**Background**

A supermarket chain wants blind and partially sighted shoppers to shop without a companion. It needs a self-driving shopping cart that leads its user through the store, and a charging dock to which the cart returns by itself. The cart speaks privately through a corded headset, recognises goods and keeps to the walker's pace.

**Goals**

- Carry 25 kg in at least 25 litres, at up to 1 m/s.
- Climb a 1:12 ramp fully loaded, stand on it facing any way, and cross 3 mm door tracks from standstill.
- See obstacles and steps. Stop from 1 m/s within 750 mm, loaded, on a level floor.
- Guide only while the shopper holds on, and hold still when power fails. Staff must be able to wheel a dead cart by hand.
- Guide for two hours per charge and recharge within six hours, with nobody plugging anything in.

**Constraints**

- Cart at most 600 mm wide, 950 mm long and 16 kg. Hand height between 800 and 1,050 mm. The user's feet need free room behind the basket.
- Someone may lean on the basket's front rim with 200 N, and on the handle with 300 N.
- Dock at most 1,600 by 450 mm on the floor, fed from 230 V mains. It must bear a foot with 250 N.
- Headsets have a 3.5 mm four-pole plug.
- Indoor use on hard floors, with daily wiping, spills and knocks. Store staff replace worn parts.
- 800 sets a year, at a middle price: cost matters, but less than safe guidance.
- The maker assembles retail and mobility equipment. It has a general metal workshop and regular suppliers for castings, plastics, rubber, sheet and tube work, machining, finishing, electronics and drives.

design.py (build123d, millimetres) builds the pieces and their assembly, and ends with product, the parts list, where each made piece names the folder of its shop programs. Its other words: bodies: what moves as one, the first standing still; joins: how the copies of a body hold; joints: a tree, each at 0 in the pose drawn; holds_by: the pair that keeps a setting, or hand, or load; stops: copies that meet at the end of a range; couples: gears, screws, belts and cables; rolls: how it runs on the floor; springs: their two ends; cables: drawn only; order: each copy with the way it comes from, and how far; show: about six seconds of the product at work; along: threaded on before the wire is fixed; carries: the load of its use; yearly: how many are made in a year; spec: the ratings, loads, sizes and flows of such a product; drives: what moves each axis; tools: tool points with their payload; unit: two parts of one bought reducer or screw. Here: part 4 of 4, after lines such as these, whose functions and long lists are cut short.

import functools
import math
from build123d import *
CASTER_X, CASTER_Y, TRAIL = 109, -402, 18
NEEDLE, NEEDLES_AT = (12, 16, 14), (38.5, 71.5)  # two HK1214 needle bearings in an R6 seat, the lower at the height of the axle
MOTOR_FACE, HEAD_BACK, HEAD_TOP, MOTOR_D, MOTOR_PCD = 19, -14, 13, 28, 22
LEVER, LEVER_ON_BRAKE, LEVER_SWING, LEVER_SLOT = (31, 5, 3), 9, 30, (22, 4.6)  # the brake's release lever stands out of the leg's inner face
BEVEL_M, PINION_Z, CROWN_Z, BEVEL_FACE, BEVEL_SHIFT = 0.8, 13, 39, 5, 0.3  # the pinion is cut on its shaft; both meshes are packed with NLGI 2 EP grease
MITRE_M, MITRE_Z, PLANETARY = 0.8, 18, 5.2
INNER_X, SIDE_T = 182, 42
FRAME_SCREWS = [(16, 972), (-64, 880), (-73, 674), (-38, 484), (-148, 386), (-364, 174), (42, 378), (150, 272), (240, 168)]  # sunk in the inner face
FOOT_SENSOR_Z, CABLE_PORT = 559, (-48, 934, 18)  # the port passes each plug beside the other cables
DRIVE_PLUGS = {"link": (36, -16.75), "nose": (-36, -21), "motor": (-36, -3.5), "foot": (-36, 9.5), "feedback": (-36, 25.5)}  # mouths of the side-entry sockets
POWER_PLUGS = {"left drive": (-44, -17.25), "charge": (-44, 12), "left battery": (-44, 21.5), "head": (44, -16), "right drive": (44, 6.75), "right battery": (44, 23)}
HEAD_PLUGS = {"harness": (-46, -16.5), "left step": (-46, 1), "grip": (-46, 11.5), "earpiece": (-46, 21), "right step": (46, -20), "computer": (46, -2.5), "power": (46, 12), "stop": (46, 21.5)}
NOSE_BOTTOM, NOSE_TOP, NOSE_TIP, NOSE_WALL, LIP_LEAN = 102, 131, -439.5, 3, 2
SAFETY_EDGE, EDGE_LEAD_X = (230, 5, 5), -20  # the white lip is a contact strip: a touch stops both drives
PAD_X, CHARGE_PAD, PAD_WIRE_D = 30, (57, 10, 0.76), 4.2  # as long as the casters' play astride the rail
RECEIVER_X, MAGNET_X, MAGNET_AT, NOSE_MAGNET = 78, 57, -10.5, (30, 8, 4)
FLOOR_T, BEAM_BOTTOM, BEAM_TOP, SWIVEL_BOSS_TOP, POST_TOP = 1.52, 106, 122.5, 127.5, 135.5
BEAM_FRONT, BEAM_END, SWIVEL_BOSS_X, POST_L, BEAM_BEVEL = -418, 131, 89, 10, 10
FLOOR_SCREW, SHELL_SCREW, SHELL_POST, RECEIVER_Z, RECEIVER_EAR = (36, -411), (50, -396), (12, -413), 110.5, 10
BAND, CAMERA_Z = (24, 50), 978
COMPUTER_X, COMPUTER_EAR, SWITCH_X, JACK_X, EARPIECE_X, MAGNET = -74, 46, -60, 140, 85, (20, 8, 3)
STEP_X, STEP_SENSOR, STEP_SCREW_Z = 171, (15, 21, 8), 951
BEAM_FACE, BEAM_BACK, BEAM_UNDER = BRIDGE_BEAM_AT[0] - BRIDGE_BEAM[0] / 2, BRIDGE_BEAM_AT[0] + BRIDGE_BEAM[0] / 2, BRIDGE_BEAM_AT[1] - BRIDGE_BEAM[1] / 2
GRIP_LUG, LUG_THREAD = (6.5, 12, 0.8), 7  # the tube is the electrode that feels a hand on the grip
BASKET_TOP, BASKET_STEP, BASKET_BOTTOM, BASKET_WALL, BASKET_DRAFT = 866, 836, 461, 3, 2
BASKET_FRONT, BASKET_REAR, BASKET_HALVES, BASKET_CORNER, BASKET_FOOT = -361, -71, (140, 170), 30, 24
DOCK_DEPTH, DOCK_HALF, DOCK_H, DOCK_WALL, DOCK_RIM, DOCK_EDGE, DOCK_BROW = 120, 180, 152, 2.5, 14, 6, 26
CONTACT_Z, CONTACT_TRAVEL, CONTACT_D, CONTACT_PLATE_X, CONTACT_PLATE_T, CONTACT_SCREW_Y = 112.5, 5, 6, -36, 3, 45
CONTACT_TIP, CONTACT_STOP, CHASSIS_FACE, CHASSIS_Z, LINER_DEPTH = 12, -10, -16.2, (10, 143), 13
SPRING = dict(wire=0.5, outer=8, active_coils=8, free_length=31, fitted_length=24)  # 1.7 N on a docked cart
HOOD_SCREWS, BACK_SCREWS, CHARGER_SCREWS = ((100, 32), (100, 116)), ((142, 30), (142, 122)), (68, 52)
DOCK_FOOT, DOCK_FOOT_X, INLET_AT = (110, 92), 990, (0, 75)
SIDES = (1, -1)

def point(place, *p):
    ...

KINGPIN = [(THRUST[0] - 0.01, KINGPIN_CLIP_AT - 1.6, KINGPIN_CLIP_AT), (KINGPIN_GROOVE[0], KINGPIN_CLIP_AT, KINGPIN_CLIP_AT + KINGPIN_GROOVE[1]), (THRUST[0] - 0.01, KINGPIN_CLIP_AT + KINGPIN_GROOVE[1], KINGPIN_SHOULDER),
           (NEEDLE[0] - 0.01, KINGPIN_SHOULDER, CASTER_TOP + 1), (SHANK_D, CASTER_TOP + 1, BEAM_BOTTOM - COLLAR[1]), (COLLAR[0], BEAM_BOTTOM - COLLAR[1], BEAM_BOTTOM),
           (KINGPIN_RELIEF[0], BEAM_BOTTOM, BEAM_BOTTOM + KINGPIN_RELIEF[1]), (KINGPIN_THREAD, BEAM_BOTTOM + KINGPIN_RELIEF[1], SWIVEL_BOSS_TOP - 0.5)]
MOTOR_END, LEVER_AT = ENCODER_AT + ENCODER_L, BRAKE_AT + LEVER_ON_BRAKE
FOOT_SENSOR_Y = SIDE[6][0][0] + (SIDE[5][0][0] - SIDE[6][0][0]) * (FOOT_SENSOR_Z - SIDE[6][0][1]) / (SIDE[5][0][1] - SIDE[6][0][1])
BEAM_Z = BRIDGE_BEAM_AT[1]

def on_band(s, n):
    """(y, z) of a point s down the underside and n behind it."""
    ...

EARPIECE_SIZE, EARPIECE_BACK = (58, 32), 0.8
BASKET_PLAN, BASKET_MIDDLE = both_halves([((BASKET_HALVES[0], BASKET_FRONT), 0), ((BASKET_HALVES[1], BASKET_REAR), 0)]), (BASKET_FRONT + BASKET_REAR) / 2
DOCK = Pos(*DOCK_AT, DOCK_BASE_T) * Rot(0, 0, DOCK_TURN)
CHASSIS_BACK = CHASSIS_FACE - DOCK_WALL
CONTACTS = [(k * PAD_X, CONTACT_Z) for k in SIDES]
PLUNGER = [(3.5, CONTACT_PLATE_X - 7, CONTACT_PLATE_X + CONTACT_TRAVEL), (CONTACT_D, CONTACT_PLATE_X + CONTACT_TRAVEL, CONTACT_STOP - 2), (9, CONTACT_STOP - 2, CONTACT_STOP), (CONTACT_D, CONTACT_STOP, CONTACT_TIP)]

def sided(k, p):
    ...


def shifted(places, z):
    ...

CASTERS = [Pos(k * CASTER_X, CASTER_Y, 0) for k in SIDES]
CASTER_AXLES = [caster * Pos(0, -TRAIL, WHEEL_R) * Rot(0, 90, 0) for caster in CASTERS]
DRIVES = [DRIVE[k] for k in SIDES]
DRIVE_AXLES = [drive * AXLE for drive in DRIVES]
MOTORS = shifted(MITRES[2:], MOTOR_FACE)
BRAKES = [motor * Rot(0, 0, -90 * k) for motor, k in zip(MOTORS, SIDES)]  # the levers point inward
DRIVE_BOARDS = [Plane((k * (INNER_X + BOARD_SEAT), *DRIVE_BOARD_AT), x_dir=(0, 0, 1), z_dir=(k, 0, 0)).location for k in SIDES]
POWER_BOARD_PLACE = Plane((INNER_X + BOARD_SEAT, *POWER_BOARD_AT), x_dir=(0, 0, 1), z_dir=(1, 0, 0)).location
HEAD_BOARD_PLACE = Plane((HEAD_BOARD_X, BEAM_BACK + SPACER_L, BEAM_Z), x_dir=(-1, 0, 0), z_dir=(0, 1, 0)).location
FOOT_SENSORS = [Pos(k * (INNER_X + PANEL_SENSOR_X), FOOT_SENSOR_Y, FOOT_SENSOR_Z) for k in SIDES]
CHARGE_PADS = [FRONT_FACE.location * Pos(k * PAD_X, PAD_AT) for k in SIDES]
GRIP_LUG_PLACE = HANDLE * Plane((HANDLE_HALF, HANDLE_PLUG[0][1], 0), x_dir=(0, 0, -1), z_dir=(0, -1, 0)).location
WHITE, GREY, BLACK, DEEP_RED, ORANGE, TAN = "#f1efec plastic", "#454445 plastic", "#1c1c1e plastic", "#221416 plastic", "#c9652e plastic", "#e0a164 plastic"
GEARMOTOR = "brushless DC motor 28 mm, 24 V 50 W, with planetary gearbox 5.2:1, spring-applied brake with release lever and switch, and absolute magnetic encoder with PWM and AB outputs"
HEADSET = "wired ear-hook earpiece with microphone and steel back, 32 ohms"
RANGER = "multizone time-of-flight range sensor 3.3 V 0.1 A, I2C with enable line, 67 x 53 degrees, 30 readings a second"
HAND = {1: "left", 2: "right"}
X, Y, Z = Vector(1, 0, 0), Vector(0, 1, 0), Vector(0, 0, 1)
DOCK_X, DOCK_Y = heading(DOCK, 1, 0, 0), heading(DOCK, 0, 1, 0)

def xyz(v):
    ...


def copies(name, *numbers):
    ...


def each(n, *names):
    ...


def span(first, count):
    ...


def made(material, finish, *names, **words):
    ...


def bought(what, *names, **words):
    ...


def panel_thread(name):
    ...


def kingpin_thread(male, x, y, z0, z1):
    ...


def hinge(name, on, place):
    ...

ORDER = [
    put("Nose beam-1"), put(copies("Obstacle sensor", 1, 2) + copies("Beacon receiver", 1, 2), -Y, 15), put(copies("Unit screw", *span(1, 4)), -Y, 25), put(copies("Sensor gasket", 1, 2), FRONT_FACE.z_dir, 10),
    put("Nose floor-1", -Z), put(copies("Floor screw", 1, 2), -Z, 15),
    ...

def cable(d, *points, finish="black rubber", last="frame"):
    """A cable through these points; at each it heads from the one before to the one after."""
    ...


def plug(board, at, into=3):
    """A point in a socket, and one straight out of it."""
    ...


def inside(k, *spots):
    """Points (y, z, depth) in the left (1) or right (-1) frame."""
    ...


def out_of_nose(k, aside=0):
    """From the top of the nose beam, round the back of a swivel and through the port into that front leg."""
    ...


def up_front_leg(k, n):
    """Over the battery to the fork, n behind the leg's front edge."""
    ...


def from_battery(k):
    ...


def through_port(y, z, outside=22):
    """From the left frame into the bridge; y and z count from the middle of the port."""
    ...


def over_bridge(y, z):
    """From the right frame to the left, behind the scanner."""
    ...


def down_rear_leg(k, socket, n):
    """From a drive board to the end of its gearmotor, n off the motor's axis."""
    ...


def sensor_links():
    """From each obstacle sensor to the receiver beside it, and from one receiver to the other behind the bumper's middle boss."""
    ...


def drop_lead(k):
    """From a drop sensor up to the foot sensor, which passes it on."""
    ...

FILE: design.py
def charge_lead(n, colour):
    pad, d = CHARGE_PADS[n], 2.4 * n
    x = pad.position.X
    lead = [p + Y * (d - 1.2) for p in plug(POWER_BOARD_PLACE, POWER_PLUGS["charge"])[::-1]]
    nose = [point(pad, 0, 0, 0), point(pad, 0, 0, -4), (x, -426, 114), (x, -420.5, 122.8), (x + 3, -414 + d, 125), (x + 14, -410.2 + d, 125), *out_of_nose(1, d - 1.2)]
    return cable(2, *nose, *up_front_leg(1, 32 + 2 * d), *inside(1, (-125 + d, 470, 19), (-95 + d, 520, 27), (-94 + d, 600, 30), (-90 + d, 660, 25)), *lead, finish=colour)


def head_lead(socket):
    return plug(HEAD_BOARD_PLACE, HEAD_PLUGS[socket])


def step_lead(k):
    """Out of a step sensor's inner side."""
    return [sided(k, (STEP_X - STEP_SENSOR[0] / 2 - d, *on_band(BAND[0] + 8, 9))) for d in (0, 8)]


def dock_cable(d, *points, **words):
    return cable(d, *(point(DOCK, *p) for p in points), **words)


CHARGER_BACK, CHARGER_Z = CHASSIS_BACK - 34, CHARGER_SCREWS[1]
PLUNGER_TAIL, USB_FACE, USB_PLUG = PLUNGER[0][1], COMPUTER_X - 41, 25
FOOT_LEADS = [plug(board, DRIVE_PLUGS["foot"])[::-1] for board in DRIVE_BOARDS]

# Rails:
#   BATTERY   two 7S packs, 25.2 V 3.4 Ah each, fused at 10 A; each feeds the rail through its own diode, and takes charge and braking current through another and a 2 A resettable fuse
#   CHARGE    29.4 V 2 A from the dock's charger, which also feeds the beacon; through the pads, a 3 A fuse and a diode to BATTERY
#   24V       BATTERY behind the power button's transistor, 4.9 A rated and 8.9 A peak
#   LOGIC     24V ahead of the relays, fused at 2 A: 0.7 A to the head board by the harness, 0.1 A to each drive board by its link cable; a stop leaves all controllers, encoders and sensors running
#   DRIVE     24V behind two 12 A relays in series; 3.9 A peak to each drive board by two cores of its link cable, with CAN, each fused at 5 A
#   BRAKES    tapped between the two relays, so that neither the packs nor a turning motor can feed it once they open; 0.3 A by the link cables, fused at 1 A
#   5V        buck converter on the head board, 3 A: computer, and by its USB ports camera and scanner
#   3V3       from LOGIC on each drive board, 0.5 A, and from 5V on the head board, 0.3 A: controllers, CAN, encoders, sensors
# Loads and inputs:
#   motors            three-phase bridge on each drive board (3.5 A, 6.5 A peak); they take 1.9 A rated and 3.9 A peak, motor cable
#   brakes            BRAKES and a low-side transistor on each drive board, 0.15 A, feedback cable
#   encoders          the rotor's absolute angle as a pulse width, for commutation from standstill, and A and B for the speed: timer inputs of each drive board, feedback cable
#   release levers    a switch input of each drive board, feedback cable
#   foot sensors      I2C of their own drive board
#   drop sensors      the same bus and an enable line, by the foot sensor's cable
#   obstacle sensors  I2C of the right drive board, nose cable; each has an enable line, by which it is woken alone and given its address
#   beacon receivers  two inputs of the right drive board, nose cable
#   safety edge       an analogue input of the right drive board, nose cable; its end resistor tells a touch from a broken lead, and either stops both drives
#   step sensors      I2C of the head board, each with its own cable and enable line
#   grip              touch input of the head board, by a lead to the handle's lug; the cart guides only while the grip is held
#   dock              the pads' voltage, read by the head board through the harness
#   stop button       one contact breaks the feed of both relay coils, the other their return; the head board reads the feed and BRAKES back, and holds the return open until it is reset
#   power button      socket on the head board, wired straight on through the harness to the power board
#   earpiece          the computer's headset codec, with its own return; 200 ohms on the head board keep it under 150 mV
# Each cable but the single leads of grip, pads and dock is a sheath of several cores, and ends in a keyed plug that is left undrawn
CABLES = [
    cable(4, *from_battery(1), *inside(1, (-100, 668, 17)), *plug(POWER_BOARD_PLACE, POWER_PLUGS["left battery"], 7)[::-1]),
    cable(4, *from_battery(-1), *inside(-1, (-105, 720, 18), (-62, 835, 22), (-52, 872, 23)), *over_bridge(-2.8, -3), *inside(1, (-52, 870, 22), (-84, 824, 19)), *plug(POWER_BOARD_PLACE, POWER_PLUGS["right battery"], 7)[::-1]),
    cable(5, *plug(DRIVE_BOARDS[0], DRIVE_PLUGS["link"]), *plug(POWER_BOARD_PLACE, POWER_PLUGS["left drive"])[::-1]),
    cable(5, *plug(DRIVE_BOARDS[1], DRIVE_PLUGS["link"]), *inside(-1, (-90, 740, 18), (-46, 850, 18)), *over_bridge(2.8, -3), *inside(1, (-46, 858, 17), (-72, 818, 16)), *plug(POWER_BOARD_PLACE, POWER_PLUGS["right drive"])[::-1]),
    cable(5, *plug(POWER_BOARD_PLACE, POWER_PLUGS["head"]), *inside(1, (-52, 850, 28)), *through_port(1.5, 3, 28), (158, -45, 941), (144, -45, 952), *head_lead("harness")[::-1]),
    *(cable(d, *down_rear_leg(k, socket, n * k)) for k in SIDES for socket, d, n in (("motor", 4, 3), ("feedback", 3.5, -3))),
    *(cable(2.5, point(place, 0, -12, 0), point(place, 0, -16, 0), Vector(place.position.X, (lead[0].Y + FOOT_SENSOR_Y - 12) / 2 - 4, FOOT_SENSOR_Z + 1), *lead) for place, lead in zip(FOOT_SENSORS, FOOT_LEADS)),
    *sensor_links(),
    *(cable(2.5, *drop_lead(k)) for k in SIDES),
    cable(1.6, *((EDGE_LEAD_X, y, z) for y, z in ((NOSE_TIP, 103.3), (-435.5, 103.5), (-431.5, 106), (-427.5, 109.5))), (-28, -423.5, 111.5), (-45, -423.5, 111.5), (6 - RECEIVER_X, BEAM_FRONT - 6.5, RECEIVER_Z + 2), finish="white rubber"),
    cable(3.5, *((-RECEIVER_X, y, z) for y, z in ((BEAM_FRONT - 4, RECEIVER_Z + 4), (-421, 121), (-415, 125.2))), (-80, -405, 125), *out_of_nose(-1)[1:], *up_front_leg(-1, 34), *inside(-1, (-122, 468, 15), (-94, 515, 14)),
          *plug(DRIVE_BOARDS[1], DRIVE_PLUGS["nose"])[::-1]),
    charge_lead(0, "red rubber"), charge_lead(1, "black rubber"),
    cable(2.5, *step_lead(1), (144, -59, 936), (142, -49, 944), (141, -40, 960), (137, -42, 970), *head_lead("left step")[::-1]),
    cable(2.5, *step_lead(-1), (-130, -54, 934), (-60, -43, 938), (-10, -41, 944), *head_lead("right step")[::-1]),
    cable(1.4, point(GRIP_LUG_PLACE, GRIP_LUG[1], 0, GRIP_LUG[2] / 2), point(GRIP_LUG_PLACE, GRIP_LUG[1] + 3, 0, 7), *inside(1, (-2, 963, 20), (-22, 969, 20), (-42, 969, 18), (-51, 950, 14), (-52, 938.5, 5)),
          (INNER_X - 8, -52, 938.5), (160, -49.5, 946), (150, -44, 966), (142, -45, 981), *head_lead("grip")[::-1], finish="yellow rubber"),
    cable(3.5, *head_lead("computer"), (0, -46, BEAM_Z - 12), (-18, -44, BEAM_Z - 21), (COMPUTER_X + 40, -44, BEAM_Z - 22.5)),
    cable(3, *head_lead("stop"), (6, -45, BEAM_Z + 15), (0, -42, BEAM_Z + 5), (0, -34, BEAM_Z), (0, -28, BEAM_Z)),
    cable(2.5, *head_lead("power"), (4, -49, BEAM_Z + 10), (-18, -43, BEAM_Z + 4), (-46, -36, BEAM_Z), (SWITCH_X, -26, BEAM_Z), (SWITCH_X, -18, BEAM_Z)),
    cable(2.5, *head_lead("earpiece"), (JACK_X - 2, -39, BEAM_Z + 15), (JACK_X, -30, BEAM_Z + 3), (JACK_X, -18, BEAM_Z)),
    cable(3, (0, BEAM_FACE - 4, CAMERA_Z + 12), (0, BEAM_FACE - 4, 994), (-10, -60, 1001), (-40, -42, 1001), (-120, -30, 1000), (-146, -22, 994), (-153, -30, 990),
          (USB_FACE - USB_PLUG, -39, BEAM_Z + 18), (USB_FACE, -39, BEAM_Z + 18)),
    cable(3, (-45, -50, 941), (-60, -50, 941), (-110, -40, 941), (-144, -34, 945), (-153, -37, 960), (USB_FACE - USB_PLUG, -39, BEAM_Z + 1), (USB_FACE, -39, BEAM_Z + 1)),
    cable(2.5, (JACK_X, 1.5, BEAM_Z), (JACK_X, 14, BEAM_Z), (JACK_X + 4, 24, 940), (154, 22, 730), (142, 20, 700), (130, 16, 730), (122, 10, 960), (106, 9, 989), (64, 9, 989), (42, 12, 968),
          (48, 16, 730), (62, 18, 700), (76, 18, 730), (84, 12, 920), (EARPIECE_X, 6, BEAM_Z - EARPIECE_SIZE[1] / 2), finish="white rubber"),  # 1.2 m with four cores, hung over the parked earpiece
    *(dock_cable(2.2, (16 - DOCK_DEPTH, INLET_AT[0] + k * 4.3, INLET_AT[1]), (-92, k * 4.3, INLET_AT[1]), (-66, k * 4.3, CHARGER_Z), (CHARGER_BACK, k * 4.3, CHARGER_Z), finish=colour) for k, colour in zip(SIDES, ("brown rubber", "blue rubber"))),
    *(dock_cable(2, (CHARGER_BACK, k * 40, CHARGER_Z + 12), (-64, k * 40, CHARGER_Z + 16), (-72, k * 30, 92), (-60, k * PAD_X, CONTACT_Z), (PLUNGER_TAIL, k * PAD_X, CONTACT_Z), finish=colour, last=f"contact {n}")
      for n, k, colour in zip(HAND, SIDES, ("black rubber", "red rubber"))),
    dock_cable(2, (-40, 0, CHARGER_Z + 23), (-40, 0, 88), (-33, 0, 104), (CHASSIS_BACK - 9, 0, CONTACT_Z)),
]

product = {
    "name": "Guiding shopping cart with charging dock",
    "yearly": 800,
    "pieces": {
        **made("PA6-GF30", WHITE, "Inner frame left", "Inner frame right", "Outer frame left", "Outer frame right"),
        **made("PC-ABS", WHITE, "Nose bumper", "Nose shell", "Bridge front", "Bridge back"),
        **made("PC-ABS V0", WHITE, "Dock hood", "Dock back"),
        **made("PC-ABS V0", GREY, "Dock chassis"),
        **made("ABS", ORANGE, "Triangle left", "Triangle right", "Dock liner left", "Dock liner right"),
        **made("ABS", GREY, "Rail tip"),
        **made("PVC", GREY, "Rail"),
        **made("PP", GREY, "Basket", "Wheel cap", "Thread guard"),
        **made("PP", TAN, "Wheel core"),
        **made("TPE", GREY, "Tyre"),
        **made("TPE", ORANGE, "Grip"),
        **made("acrylic", BLACK, "Nose window"),  # the black grade that passes infrared
        **made("acrylic", DEEP_RED, "Bridge window"),  # looks black, and passes the scanner's red light and infrared
        **made("acetal (POM)", BLACK, "Contact plate"),
        **made("mild steel S235", "zinc steel", "Fork plate"),
        **made("galvanised steel DX51D", "zinc steel", "Dock base", "Dock foot"),
        **made("mild steel S235", "dark grey paint", "Basket strap"),
        **made("mild steel S235", "white paint", "Basket bracket", "Handle"),
        **made("aluminium 5052-H32", "white paint", "Nose floor"),
        **made("aluminium 5052-H32", "aluminium", "Gear cover"),
        **made("aluminium 6061-T6", "white paint", "Drive fork", "Caster fork"),
        **made("aluminium 6061-T6", "aluminium", "Nose beam", threads=[kingpin_thread(False, k * CASTER_X, CASTER_Y, BEAM_BOTTOM, SWIVEL_BOSS_TOP) for k in SIDES]),
        **made("aluminium 6061-T6", "aluminium", "Bridge beam", "Stem spacer", "Handle plug"),
        **made("stainless steel 303", "stainless steel", "Caster axle", "Drive axle"),
        **made("case-hardening steel 16MnCr5", "white paint", "Caster stem", threads=[kingpin_thread(True, 0, 0, *KINGPIN[-1][1:])]),
        **made("brass C360", "brass", "Drive hub"),
        **made("brass C360", "nickel", "Contact plunger"),
        **made("brass C260", "blackened brass", "Charge pad"),  # black nickel, as dark as the strip
        **made("stainless steel 304", "stainless steel", "Contact spring"),
        **made("FR4", "green plastic", "Drive board", "Power board", "Head board"),

        **bought(GEARMOTOR, "Gearhead", finish="steel", grams=55, threads=[
            {"male": False, "d": 3, "pitch": 0.5, "from": [0, k * MOTOR_PCD / 2, 0], "to": [0, k * MOTOR_PCD / 2, 9]} for k in SIDES]),
        **bought(GEARMOTOR, "Gearhead output", finish="steel", grams=22),
        **bought(GEARMOTOR, "Motor", finish="blackened steel", grams=150),
        **bought(GEARMOTOR, "Rotor", finish="steel", grams=60),
        **bought(GEARMOTOR, "Brake", finish="steel", grams=45),
        **bought(GEARMOTOR, "Release lever", finish="red paint", grams=7),
        **bought(GEARMOTOR, "Encoder", finish=BLACK, grams=8),
        **bought("bevel pinion shaft, module 0.8, 13 teeth, case-hardened to 60 HRC, 6 mm shank with a 5 mm D end", "Pinion shaft", finish="steel", material="case-hardening steel 16MnCr5", grams=14),
        **bought("bevel gear, module 0.8, 39 teeth, case-hardened to 60 HRC, 17 mm D bore", "Crown wheel", finish="steel", material="case-hardening steel 16MnCr5", grams=18),
        **bought("angular mitre gear, module 0.8, 18 teeth, 120 degrees, hardened steel, 5 mm D bore", "Mitre gear", finish="steel", material="steel C45", grams=3),
        **bought("BEARING 608", "Caster bearing inner ring", "Caster bearing outer ring"),
        **bought("BEARING 6002", "Axle bearing inner ring", "Axle bearing outer ring"),
        **bought("BEARING 686", "Stem bearing inner ring", "Stem bearing outer ring"),
        **bought("flanged ball bearing F686-2Z, 6 x 13 x 5, flange 15 x 1.1", "Flanged bearing inner ring", "Flanged bearing outer ring", finish="steel", material="bearing steel 100Cr6"),
        **bought("sealed drawn-cup needle bearing HK1214-2RS, 12 x 16 x 14, 6.2 kN static", "Needle bearing", finish="steel", material="bearing steel 100Cr6", grams=6),
        **bought("ball thrust bearing F7-15M, 7 x 15 x 5, greased", "Thrust bearing shaft washer", "Thrust bearing housing washer", finish="steel", material="bearing steel 100Cr6"),
        **bought("shim ring DIN 988 22 x 32 x 0.3", "Shim", finish="steel", material="spring steel", grams=1),
        **bought("circlip for shafts, DIN 471 7 x 0.8", "Swivel circlip", finish="blackened steel", material="spring steel", grams=0.2, flexible=True),
        **bought("circlip for bores, DIN 472 32 x 1.2", "Circlip", finish="blackened steel", material="spring steel", grams=2.2, flexible=True),
        **bought("circlip for shafts, DIN 471 8 x 0.8", "Wheel circlip", finish="blackened steel", material="spring steel", grams=0.2, flexible=True),
        **bought("lithium-ion pack 7S1P 25.2 V 3.4 Ah 10 A with protection board, thermistor and XT30 socket", "Battery", finish="blue plastic", grams=370),
        **bought("single-board computer 5 V 10 W with heat spreader, Wi-Fi, UWB and headset codec (1 V out, microphone in)", "Computer", finish="green plastic", grams=90),
        **bought("wide-angle USB camera 5 V 1 W", "Camera", finish=BLACK, grams=15),
        **bought("barcode reader with red light of 660 nm, and RFID reader, USB, 5 V 2 W", "Scanner", finish=BLACK, grams=60),
        **bought(RANGER + ", 8 x 8 zones, 4 m, in its holder", "Obstacle sensor", finish=BLACK, grams=2),
        **bought(RANGER + ", 16 x 16 zones, 8 m, in its holder", "Step sensor", finish=BLACK, grams=5),
        **bought("self-adhesive foam light barrier 9 x 6 x 1.5 with two apertures, for a time-of-flight sensor", "Sensor gasket", finish="black rubber", material="foam", grams=0.02),
        **bought("self-adhesive safety edge 5 x 5, 230 long, 15 N, with 8k2 end resistor and lead", "Safety edge", finish="white rubber", material="rubber EPDM", grams=7),
        **bought("infrared receiver module 38 kHz, 3.3 V", "Beacon receiver", finish=BLACK, grams=2),
        **bought(RANGER + ", 8 x 8 zones, 4 m, for panels", "Foot sensor", finish=BLACK, grams=3),
        **bought(RANGER + ", 8 x 8 zones, 4 m, for panels, angled 25 degrees", "Drop sensor", finish=BLACK, grams=3),
        **bought("emergency stop button 16 mm, two break contacts, 30 V 3 A", "Stop button", finish="red plastic", grams=18, threads=panel_thread("stop")),
        **bought("latching push switch 12 mm, 30 V 2 A", "Power button", finish=BLACK, grams=8, threads=panel_thread("power")),
        **bought("panel jack 3.5 mm, four poles", "Earpiece jack", finish="nickel", grams=4, threads=panel_thread("jack")),
        **bought(HEADSET, "Earpiece", finish=GREY, grams=14),
        **bought(HEADSET, "Earpiece back", finish="blackened steel", material="mild steel S235", grams=10),
        **bought("block magnet 20 x 8 x 3, N42", "Magnet", finish="nickel", grams=3.6),
        **bought("block magnet 30 x 8 x 4, N42", "Nose magnet", finish="nickel", grams=7.2),
        **bought("block magnet 30 x 20 x 12, N42", "Dock magnet", finish="nickel", grams=54),
        **bought("enclosed class II lithium charger 230 V to 29.4 V 2 A, 60 W, with fuse", "Charger", finish=BLACK, grams=230),
        **bought("infrared homing beacon 38 kHz with left and right beams, 9 to 36 V, 0.3 W", "Beacon", finish=BLACK, grams=4),
        **bought("mains inlet IEC 60320 C8, snap-in, 250 V 2.5 A", "Mains inlet", finish=BLACK, material="PA6", grams=5),
        **bought("nylon spacer 6 x 3.2 x 4", "Board spacer", finish="white plastic", material="PA6", grams=0.1),
        **bought("spacer sleeve 8 x 6.4 x 19", "Triangle sleeve", finish="zinc steel", material="mild steel S235", grams=2.7),
        **bought("spacer sleeve 8 x 6.4 x 3", "Handle sleeve", "Basket sleeve", finish="zinc steel", material="mild steel S235", grams=0.4),
        **bought("headed compression limiter for M4, 6 x 3.5, head 8", "Fork limiter", finish="zinc steel", material="mild steel S235", grams=0.6),
        **bought("headed compression limiter for M5, 7 x 8, head 9.5", "Nose limiter", finish="zinc steel", material="mild steel S235", grams=1.3),
        **bought("ring terminal M3, tinned", "Grip lug", finish="nickel", material="brass C260", grams=0.4),
        **bought("nylon snap bush for an 18 mm hole, 3.5 grip", "Cable bush", finish=BLACK, material="PA6", grams=0.6),
        **bought("ISO2338 5x14", "Bridge dowel"),
        **bought("TAPPING 4.2x13", "Dock screw"),
        **bought("TAPPING 4.2x16", "Long dock screw"),
        **bought("TAPPING 4.2x25", "Bridge front screw"),
        **bought("TAPPING 2.9x9.5", "Shell screw", "Contact screw"),
        # Metric screws are bought with a locking patch
        **bought("ISO7380 M6x25", "Triangle screw", finish="blackened steel"),
        **bought("ISO7380 M6x20", "Bridge bolt", "Handle bolt"),
        **bought("ISO7380 M6x16", "Basket screw"),
        **bought("ISO7380 M5x16", "Bracket bolt"),
        **bought("ISO7380 M4x10", "Frame screw"),
        **bought("ISO7380 M4x8", "Floor screw"),
        **bought("ISO4762 M5x20", "Nose bolt"),
        **bought("ISO4762 M4x12", "Fork screw"),
        **bought("ISO4762 M3x40", "Motor screw"),
        **bought("ISO7045 M4x10", "Bridge back screw"),
        **bought("ISO7045 M3x12", "Head board screw"),
        **bought("ISO7045 M3x8", "Unit screw"),
        **bought("ISO7045 M3x6", "Board screw", "Lug screw"),
        **bought("ISO4026 M3x4", "Set screw"),
        **bought("ISO4035 M16x1", "Stop button nut"),
        **bought("ISO4035 M12x1", "Power button nut"),
        **bought("ISO4035 M8x1", "Jack nut"),
        **bought("CLINCH M6", "Plate nut", "Basket nut"),
        **bought("CLINCH M5", "Bracket nut"),
        **bought("INSERT M4x8", "Frame insert"),
        **bought("STANDOFF M3x8", "Standoff"),
    },
    "bodies": {
        "frame": ["Nose beam-1"],
        **{f"{hand} caster": each(n, "Caster fork", "Caster axle", "Thrust bearing housing washer")
           + [name for i in (2 * n - 1, 2 * n) for name in each(i, "Wheel circlip", "Caster bearing inner ring", "Needle bearing")] for n, hand in HAND.items()},
        **{f"front wheel {n}": each(n, "Wheel core", "Tyre", "Wheel cap", "Thread guard", "Caster bearing outer ring") for n in span(1, 4)},
        **{f"{hand} wheel": each(n, "Drive axle", "Crown wheel") + [name for i in (2 * n - 1, 2 * n) for name in each(i, "Drive hub", "Axle bearing inner ring")
                                                                     + each(i + 4, "Wheel core", "Tyre", "Wheel cap", "Thread guard", "Wheel circlip")] for n, hand in HAND.items()},
        **{f"{hand} stem": each(n, "Pinion shaft", "Mitre gear", "Stem bearing inner ring", "Flanged bearing inner ring") for n, hand in HAND.items()},
        **{f"{hand} gearhead": [f"Gearhead output-{n}", f"Mitre gear-{n + 2}"] for n, hand in HAND.items()},
        **{f"{hand} rotor": [f"Rotor-{n}"] for n, hand in HAND.items()},
        **{f"{hand} release": [f"Release lever-{n}"] for n, hand in HAND.items()},
        **{f"contact {n}": [f"Contact plunger-{n}"] for n in HAND},
    },
    "joins": [
        *([*each(n, piece, "Wheel core"), how] for n in span(1, 8) for piece, how in (("Tyre", "overmould"), ("Wheel cap", "snap"), ("Thread guard", "snap"))),
        *([f"Wheel core-{n + first}", f"{middle}-{n}", "overmould"] for n in span(1, 4) for middle, first in (("Caster bearing outer ring", 0), ("Drive hub", 4))),
        *([f"Wheel circlip-{n + first}", f"{axle}-{(n + 1) // 2}", "snap"] for n in span(1, 4) for axle, first in (("Caster axle", 0), ("Drive axle", 4))),
        *([*each(n, "Swivel circlip", "Caster stem"), "snap"] for n in HAND),
        *([f"Bridge dowel-{n}", "Bridge beam-1", "press"] for n in HAND),
        *([f"Handle plug-{n}", "Handle-1", "glue"] for n in HAND),  # bonded in a jig, whose pins line its threads up with the tube's holes
        *([f"Needle bearing-{n}", f"Caster fork-{(n + 1) // 2}", "press"] for n in span(1, 4)),
        *([*each(n, "Caster axle", "Caster fork"), "press"] for n in HAND),  # knurled
        *([f"Axle bearing inner ring-{n}", f"Drive axle-{(n + 1) // 2}", "press"] for n in span(1, 4)),
        *([f"Circlip-{n}", f"Drive fork-{(n + 1) // 2}", "snap"] for n in span(1, 4)),
        # Retaining compound holds the gears and the small bearings, and lets go when warmed; flats carry the torque, the flange and the set screw the thrust
        *([*each(n, a, b), "glue"] for n in HAND for a, b in (("Crown wheel", "Drive axle"), ("Mitre gear", "Pinion shaft"))),
        *([f"Mitre gear-{n + 2}", f"Gearhead output-{n}", "glue"] for n in HAND),
        *([*each(n, f"{name} bearing {side} ring", holder), "glue"] for n in HAND for name in ("Stem", "Flanged") for side, holder in (("inner", "Pinion shaft"), ("outer", "Drive fork"))),
        *([*each(n, "Gear cover", "Drive fork"), "glue"] for n in HAND),
        *([f"Battery-{n}", f"Inner frame {hand}-1", "glue"] for n, hand in HAND.items()),  # hook-and-loop tape between the ribs, so that a pack lifts out
        *([f"Cable bush-{n}", f"Inner frame {hand}-1", "snap"] for n, hand in HAND.items()),
        # Nuts and standoffs are self-clinching: the sheet flows into their undercut
        *([*each(n, "Plate nut", "Fork plate"), "press"] for n in HAND),
        *([f"Standoff-{n}", f"Fork plate-{1 + (n > 8)}", "press"] for n in span(1, 12)),
        *([f"Bracket nut-{n}", f"Basket bracket-{1 + (n - 1) % 4 // 2}", "press"] for n in span(1, 8)),
        *([f"Basket nut-{n}", f"Basket bracket-{(n + 1) // 2}", "press"] for n in span(1, 4)),
        *([f"Frame insert-{n}", f"Outer frame {HAND[1 + (n > len(FRAME_SCREWS))]}-1", "press"] for n in span(1, 2 * len(FRAME_SCREWS))),  # knurled, and set hot
        *([name, "Nose bumper-1", "glue"] for name in ("Nose window-1", "Nose magnet-1", "Nose magnet-2", "Safety edge-1")),
        *([f"Sensor gasket-{n + first}", f"{name} sensor-{n}", "glue"] for n in HAND for name, first in (("Obstacle", 0), ("Step", 2))),
        *([f"Charge pad-{n}", "Nose window-1", "glue"] for n in HAND),
        *([name, "Dock hood-1", "glue"] for name in ("Dock liner left-1", "Dock liner right-1", "Dock magnet-1", "Dock magnet-2")),
        *([name, "Rail-1", "glue"] for name in ("Rail tip-1", "Dock base-1", "Dock foot-1")),
        ["Bridge window-1", "Bridge front-1", "glue"], ["Magnet-1", "Bridge back-1", "glue"], ["Earpiece back-1", "Magnet-1", "magnet"], ["Grip-1", "Handle-1", "overmould"],
        ["Beacon-1", "Dock chassis-1", "glue"], ["Mains inlet-1", "Dock back-1", "snap"],
    ],
    "joints": [
        *(hinge(f"{hand} {name}", "frame", places[n - 1]) for n, hand in HAND.items()
          for name, places in (("wheel", DRIVE_AXLES), ("stem", DRIVES), ("gearhead", MOTORS), ("rotor", MOTORS), ("caster", shifted(CASTERS, NEEDLES_AT[1])))),
        *({**hinge(f"{hand} release", "frame", BRAKES[n - 1] * Pos(0, 0, LEVER_AT)), "range": [0, LEVER_SWING], "holds_by": each(n, "Release lever", "Brake")} for n, hand in HAND.items()),
        *(hinge(f"front wheel {n}", f"{HAND[(n + 1) // 2]} caster", CASTER_AXLES[(n - 1) // 2]) for n in span(1, 4)),
        *({"name": f"contact {n}", "type": "slide", "on": "frame", "moves": f"contact {n}", "at": xyz(point(DOCK, CONTACT_STOP, *p)), "axis": xyz(DOCK_X), "range": [-CONTACT_TRAVEL, 0]} for n, p in zip(HAND, CONTACTS)),
    ],
    "stops": [{"joint": f"contact {n}", "at": at, "between": [f"Contact plunger-{n}", other]} for n in HAND for at, other in ((0, "Dock chassis-1"), (-CONTACT_TRAVEL, "Contact plate-1"))]
             + [{"joint": f"{hand} release", "at": at, "between": each(n, "Release lever", "Brake")} for n, hand in HAND.items() for at in (0, LEVER_SWING)],
    "springs": [{"copy": f"Contact spring-{n}", "from": ["frame", xyz(point(DOCK, CONTACT_PLATE_X, *p))], "to": [f"contact {n}", xyz(point(DOCK, CONTACT_PLATE_X + SPRING["fitted_length"], *p))]} for n, p in zip(HAND, CONTACTS)],
    "couples": [couple for n, hand in HAND.items() for couple in (
        {"follows": f"{hand} stem", "drive": f"{hand} wheel", "ratio": -CROWN_Z / PINION_Z, "between": each(n, "Pinion shaft", "Crown wheel")},
        {"follows": f"{hand} gearhead", "drive": f"{hand} stem", "ratio": 1, "between": copies("Mitre gear", n + 2, n)},
        {"follows": f"{hand} rotor", "drive": f"{hand} gearhead", "ratio": PLANETARY, "between": each(n, "Rotor", "Gearhead output"), "unit": True})],
    "drives": [{"joint": f"{hand} wheel", "by": each(n, "Motor", "Rotor"), "rated": 1.2, "peak": 2.5, "speed": 1270, "brake": True} for n, hand in HAND.items()],
    "rolls": {"along": [0, -1, 0], "wheels": [*([f"front wheel {n}", f"Tyre-{n}"] for n in span(1, 4)), *([f"{hand} wheel", *copies("Tyre", 2 * n + 3, 2 * n + 4)] for n, hand in HAND.items())]},
    "tools": [{"on": "Basket-1", "at": [0, BASKET_MIDDLE, BASKET_BOTTOM + BASKET_WALL], "payload_kg": 25}],
    "carries": [{"on": ["Basket-1"], "newtons": 250}, {"on": ["Grip-1"], "newtons": 300}],
    "cables": CABLES,
    "order": ORDER,
    "show": [
        {"move": {"roll": -500}, "seconds": 2},
        {"move": {"left caster": 180, "right caster": 180}, "seconds": 1},
        {"move": {"roll": 100}, "seconds": 2.5},
        {"move": {"contact 1": -CONTACT_TRAVEL, "contact 2": -CONTACT_TRAVEL}, "seconds": 0.5},
    ],
    "spec": {"grams": 17000, "volts": 24, "watts": 110,  # the mass is an estimate: 13 kg of cart and 4 kg of dock
             "loads": [{"on": "Basket-1", "newtons": 200, "way": [0, 0, -1], "at": [0, BASKET_FRONT + BASKET_WALL / 2, BASKET_TOP]},  # someone leans on the rim
                       {"on": "Dock hood-1", "newtons": 250, "way": [0, 0, -1], "at": xyz(point(DOCK, -90, 0, DOCK_H))}]},  # the steady force that a mains enclosure must bear
}
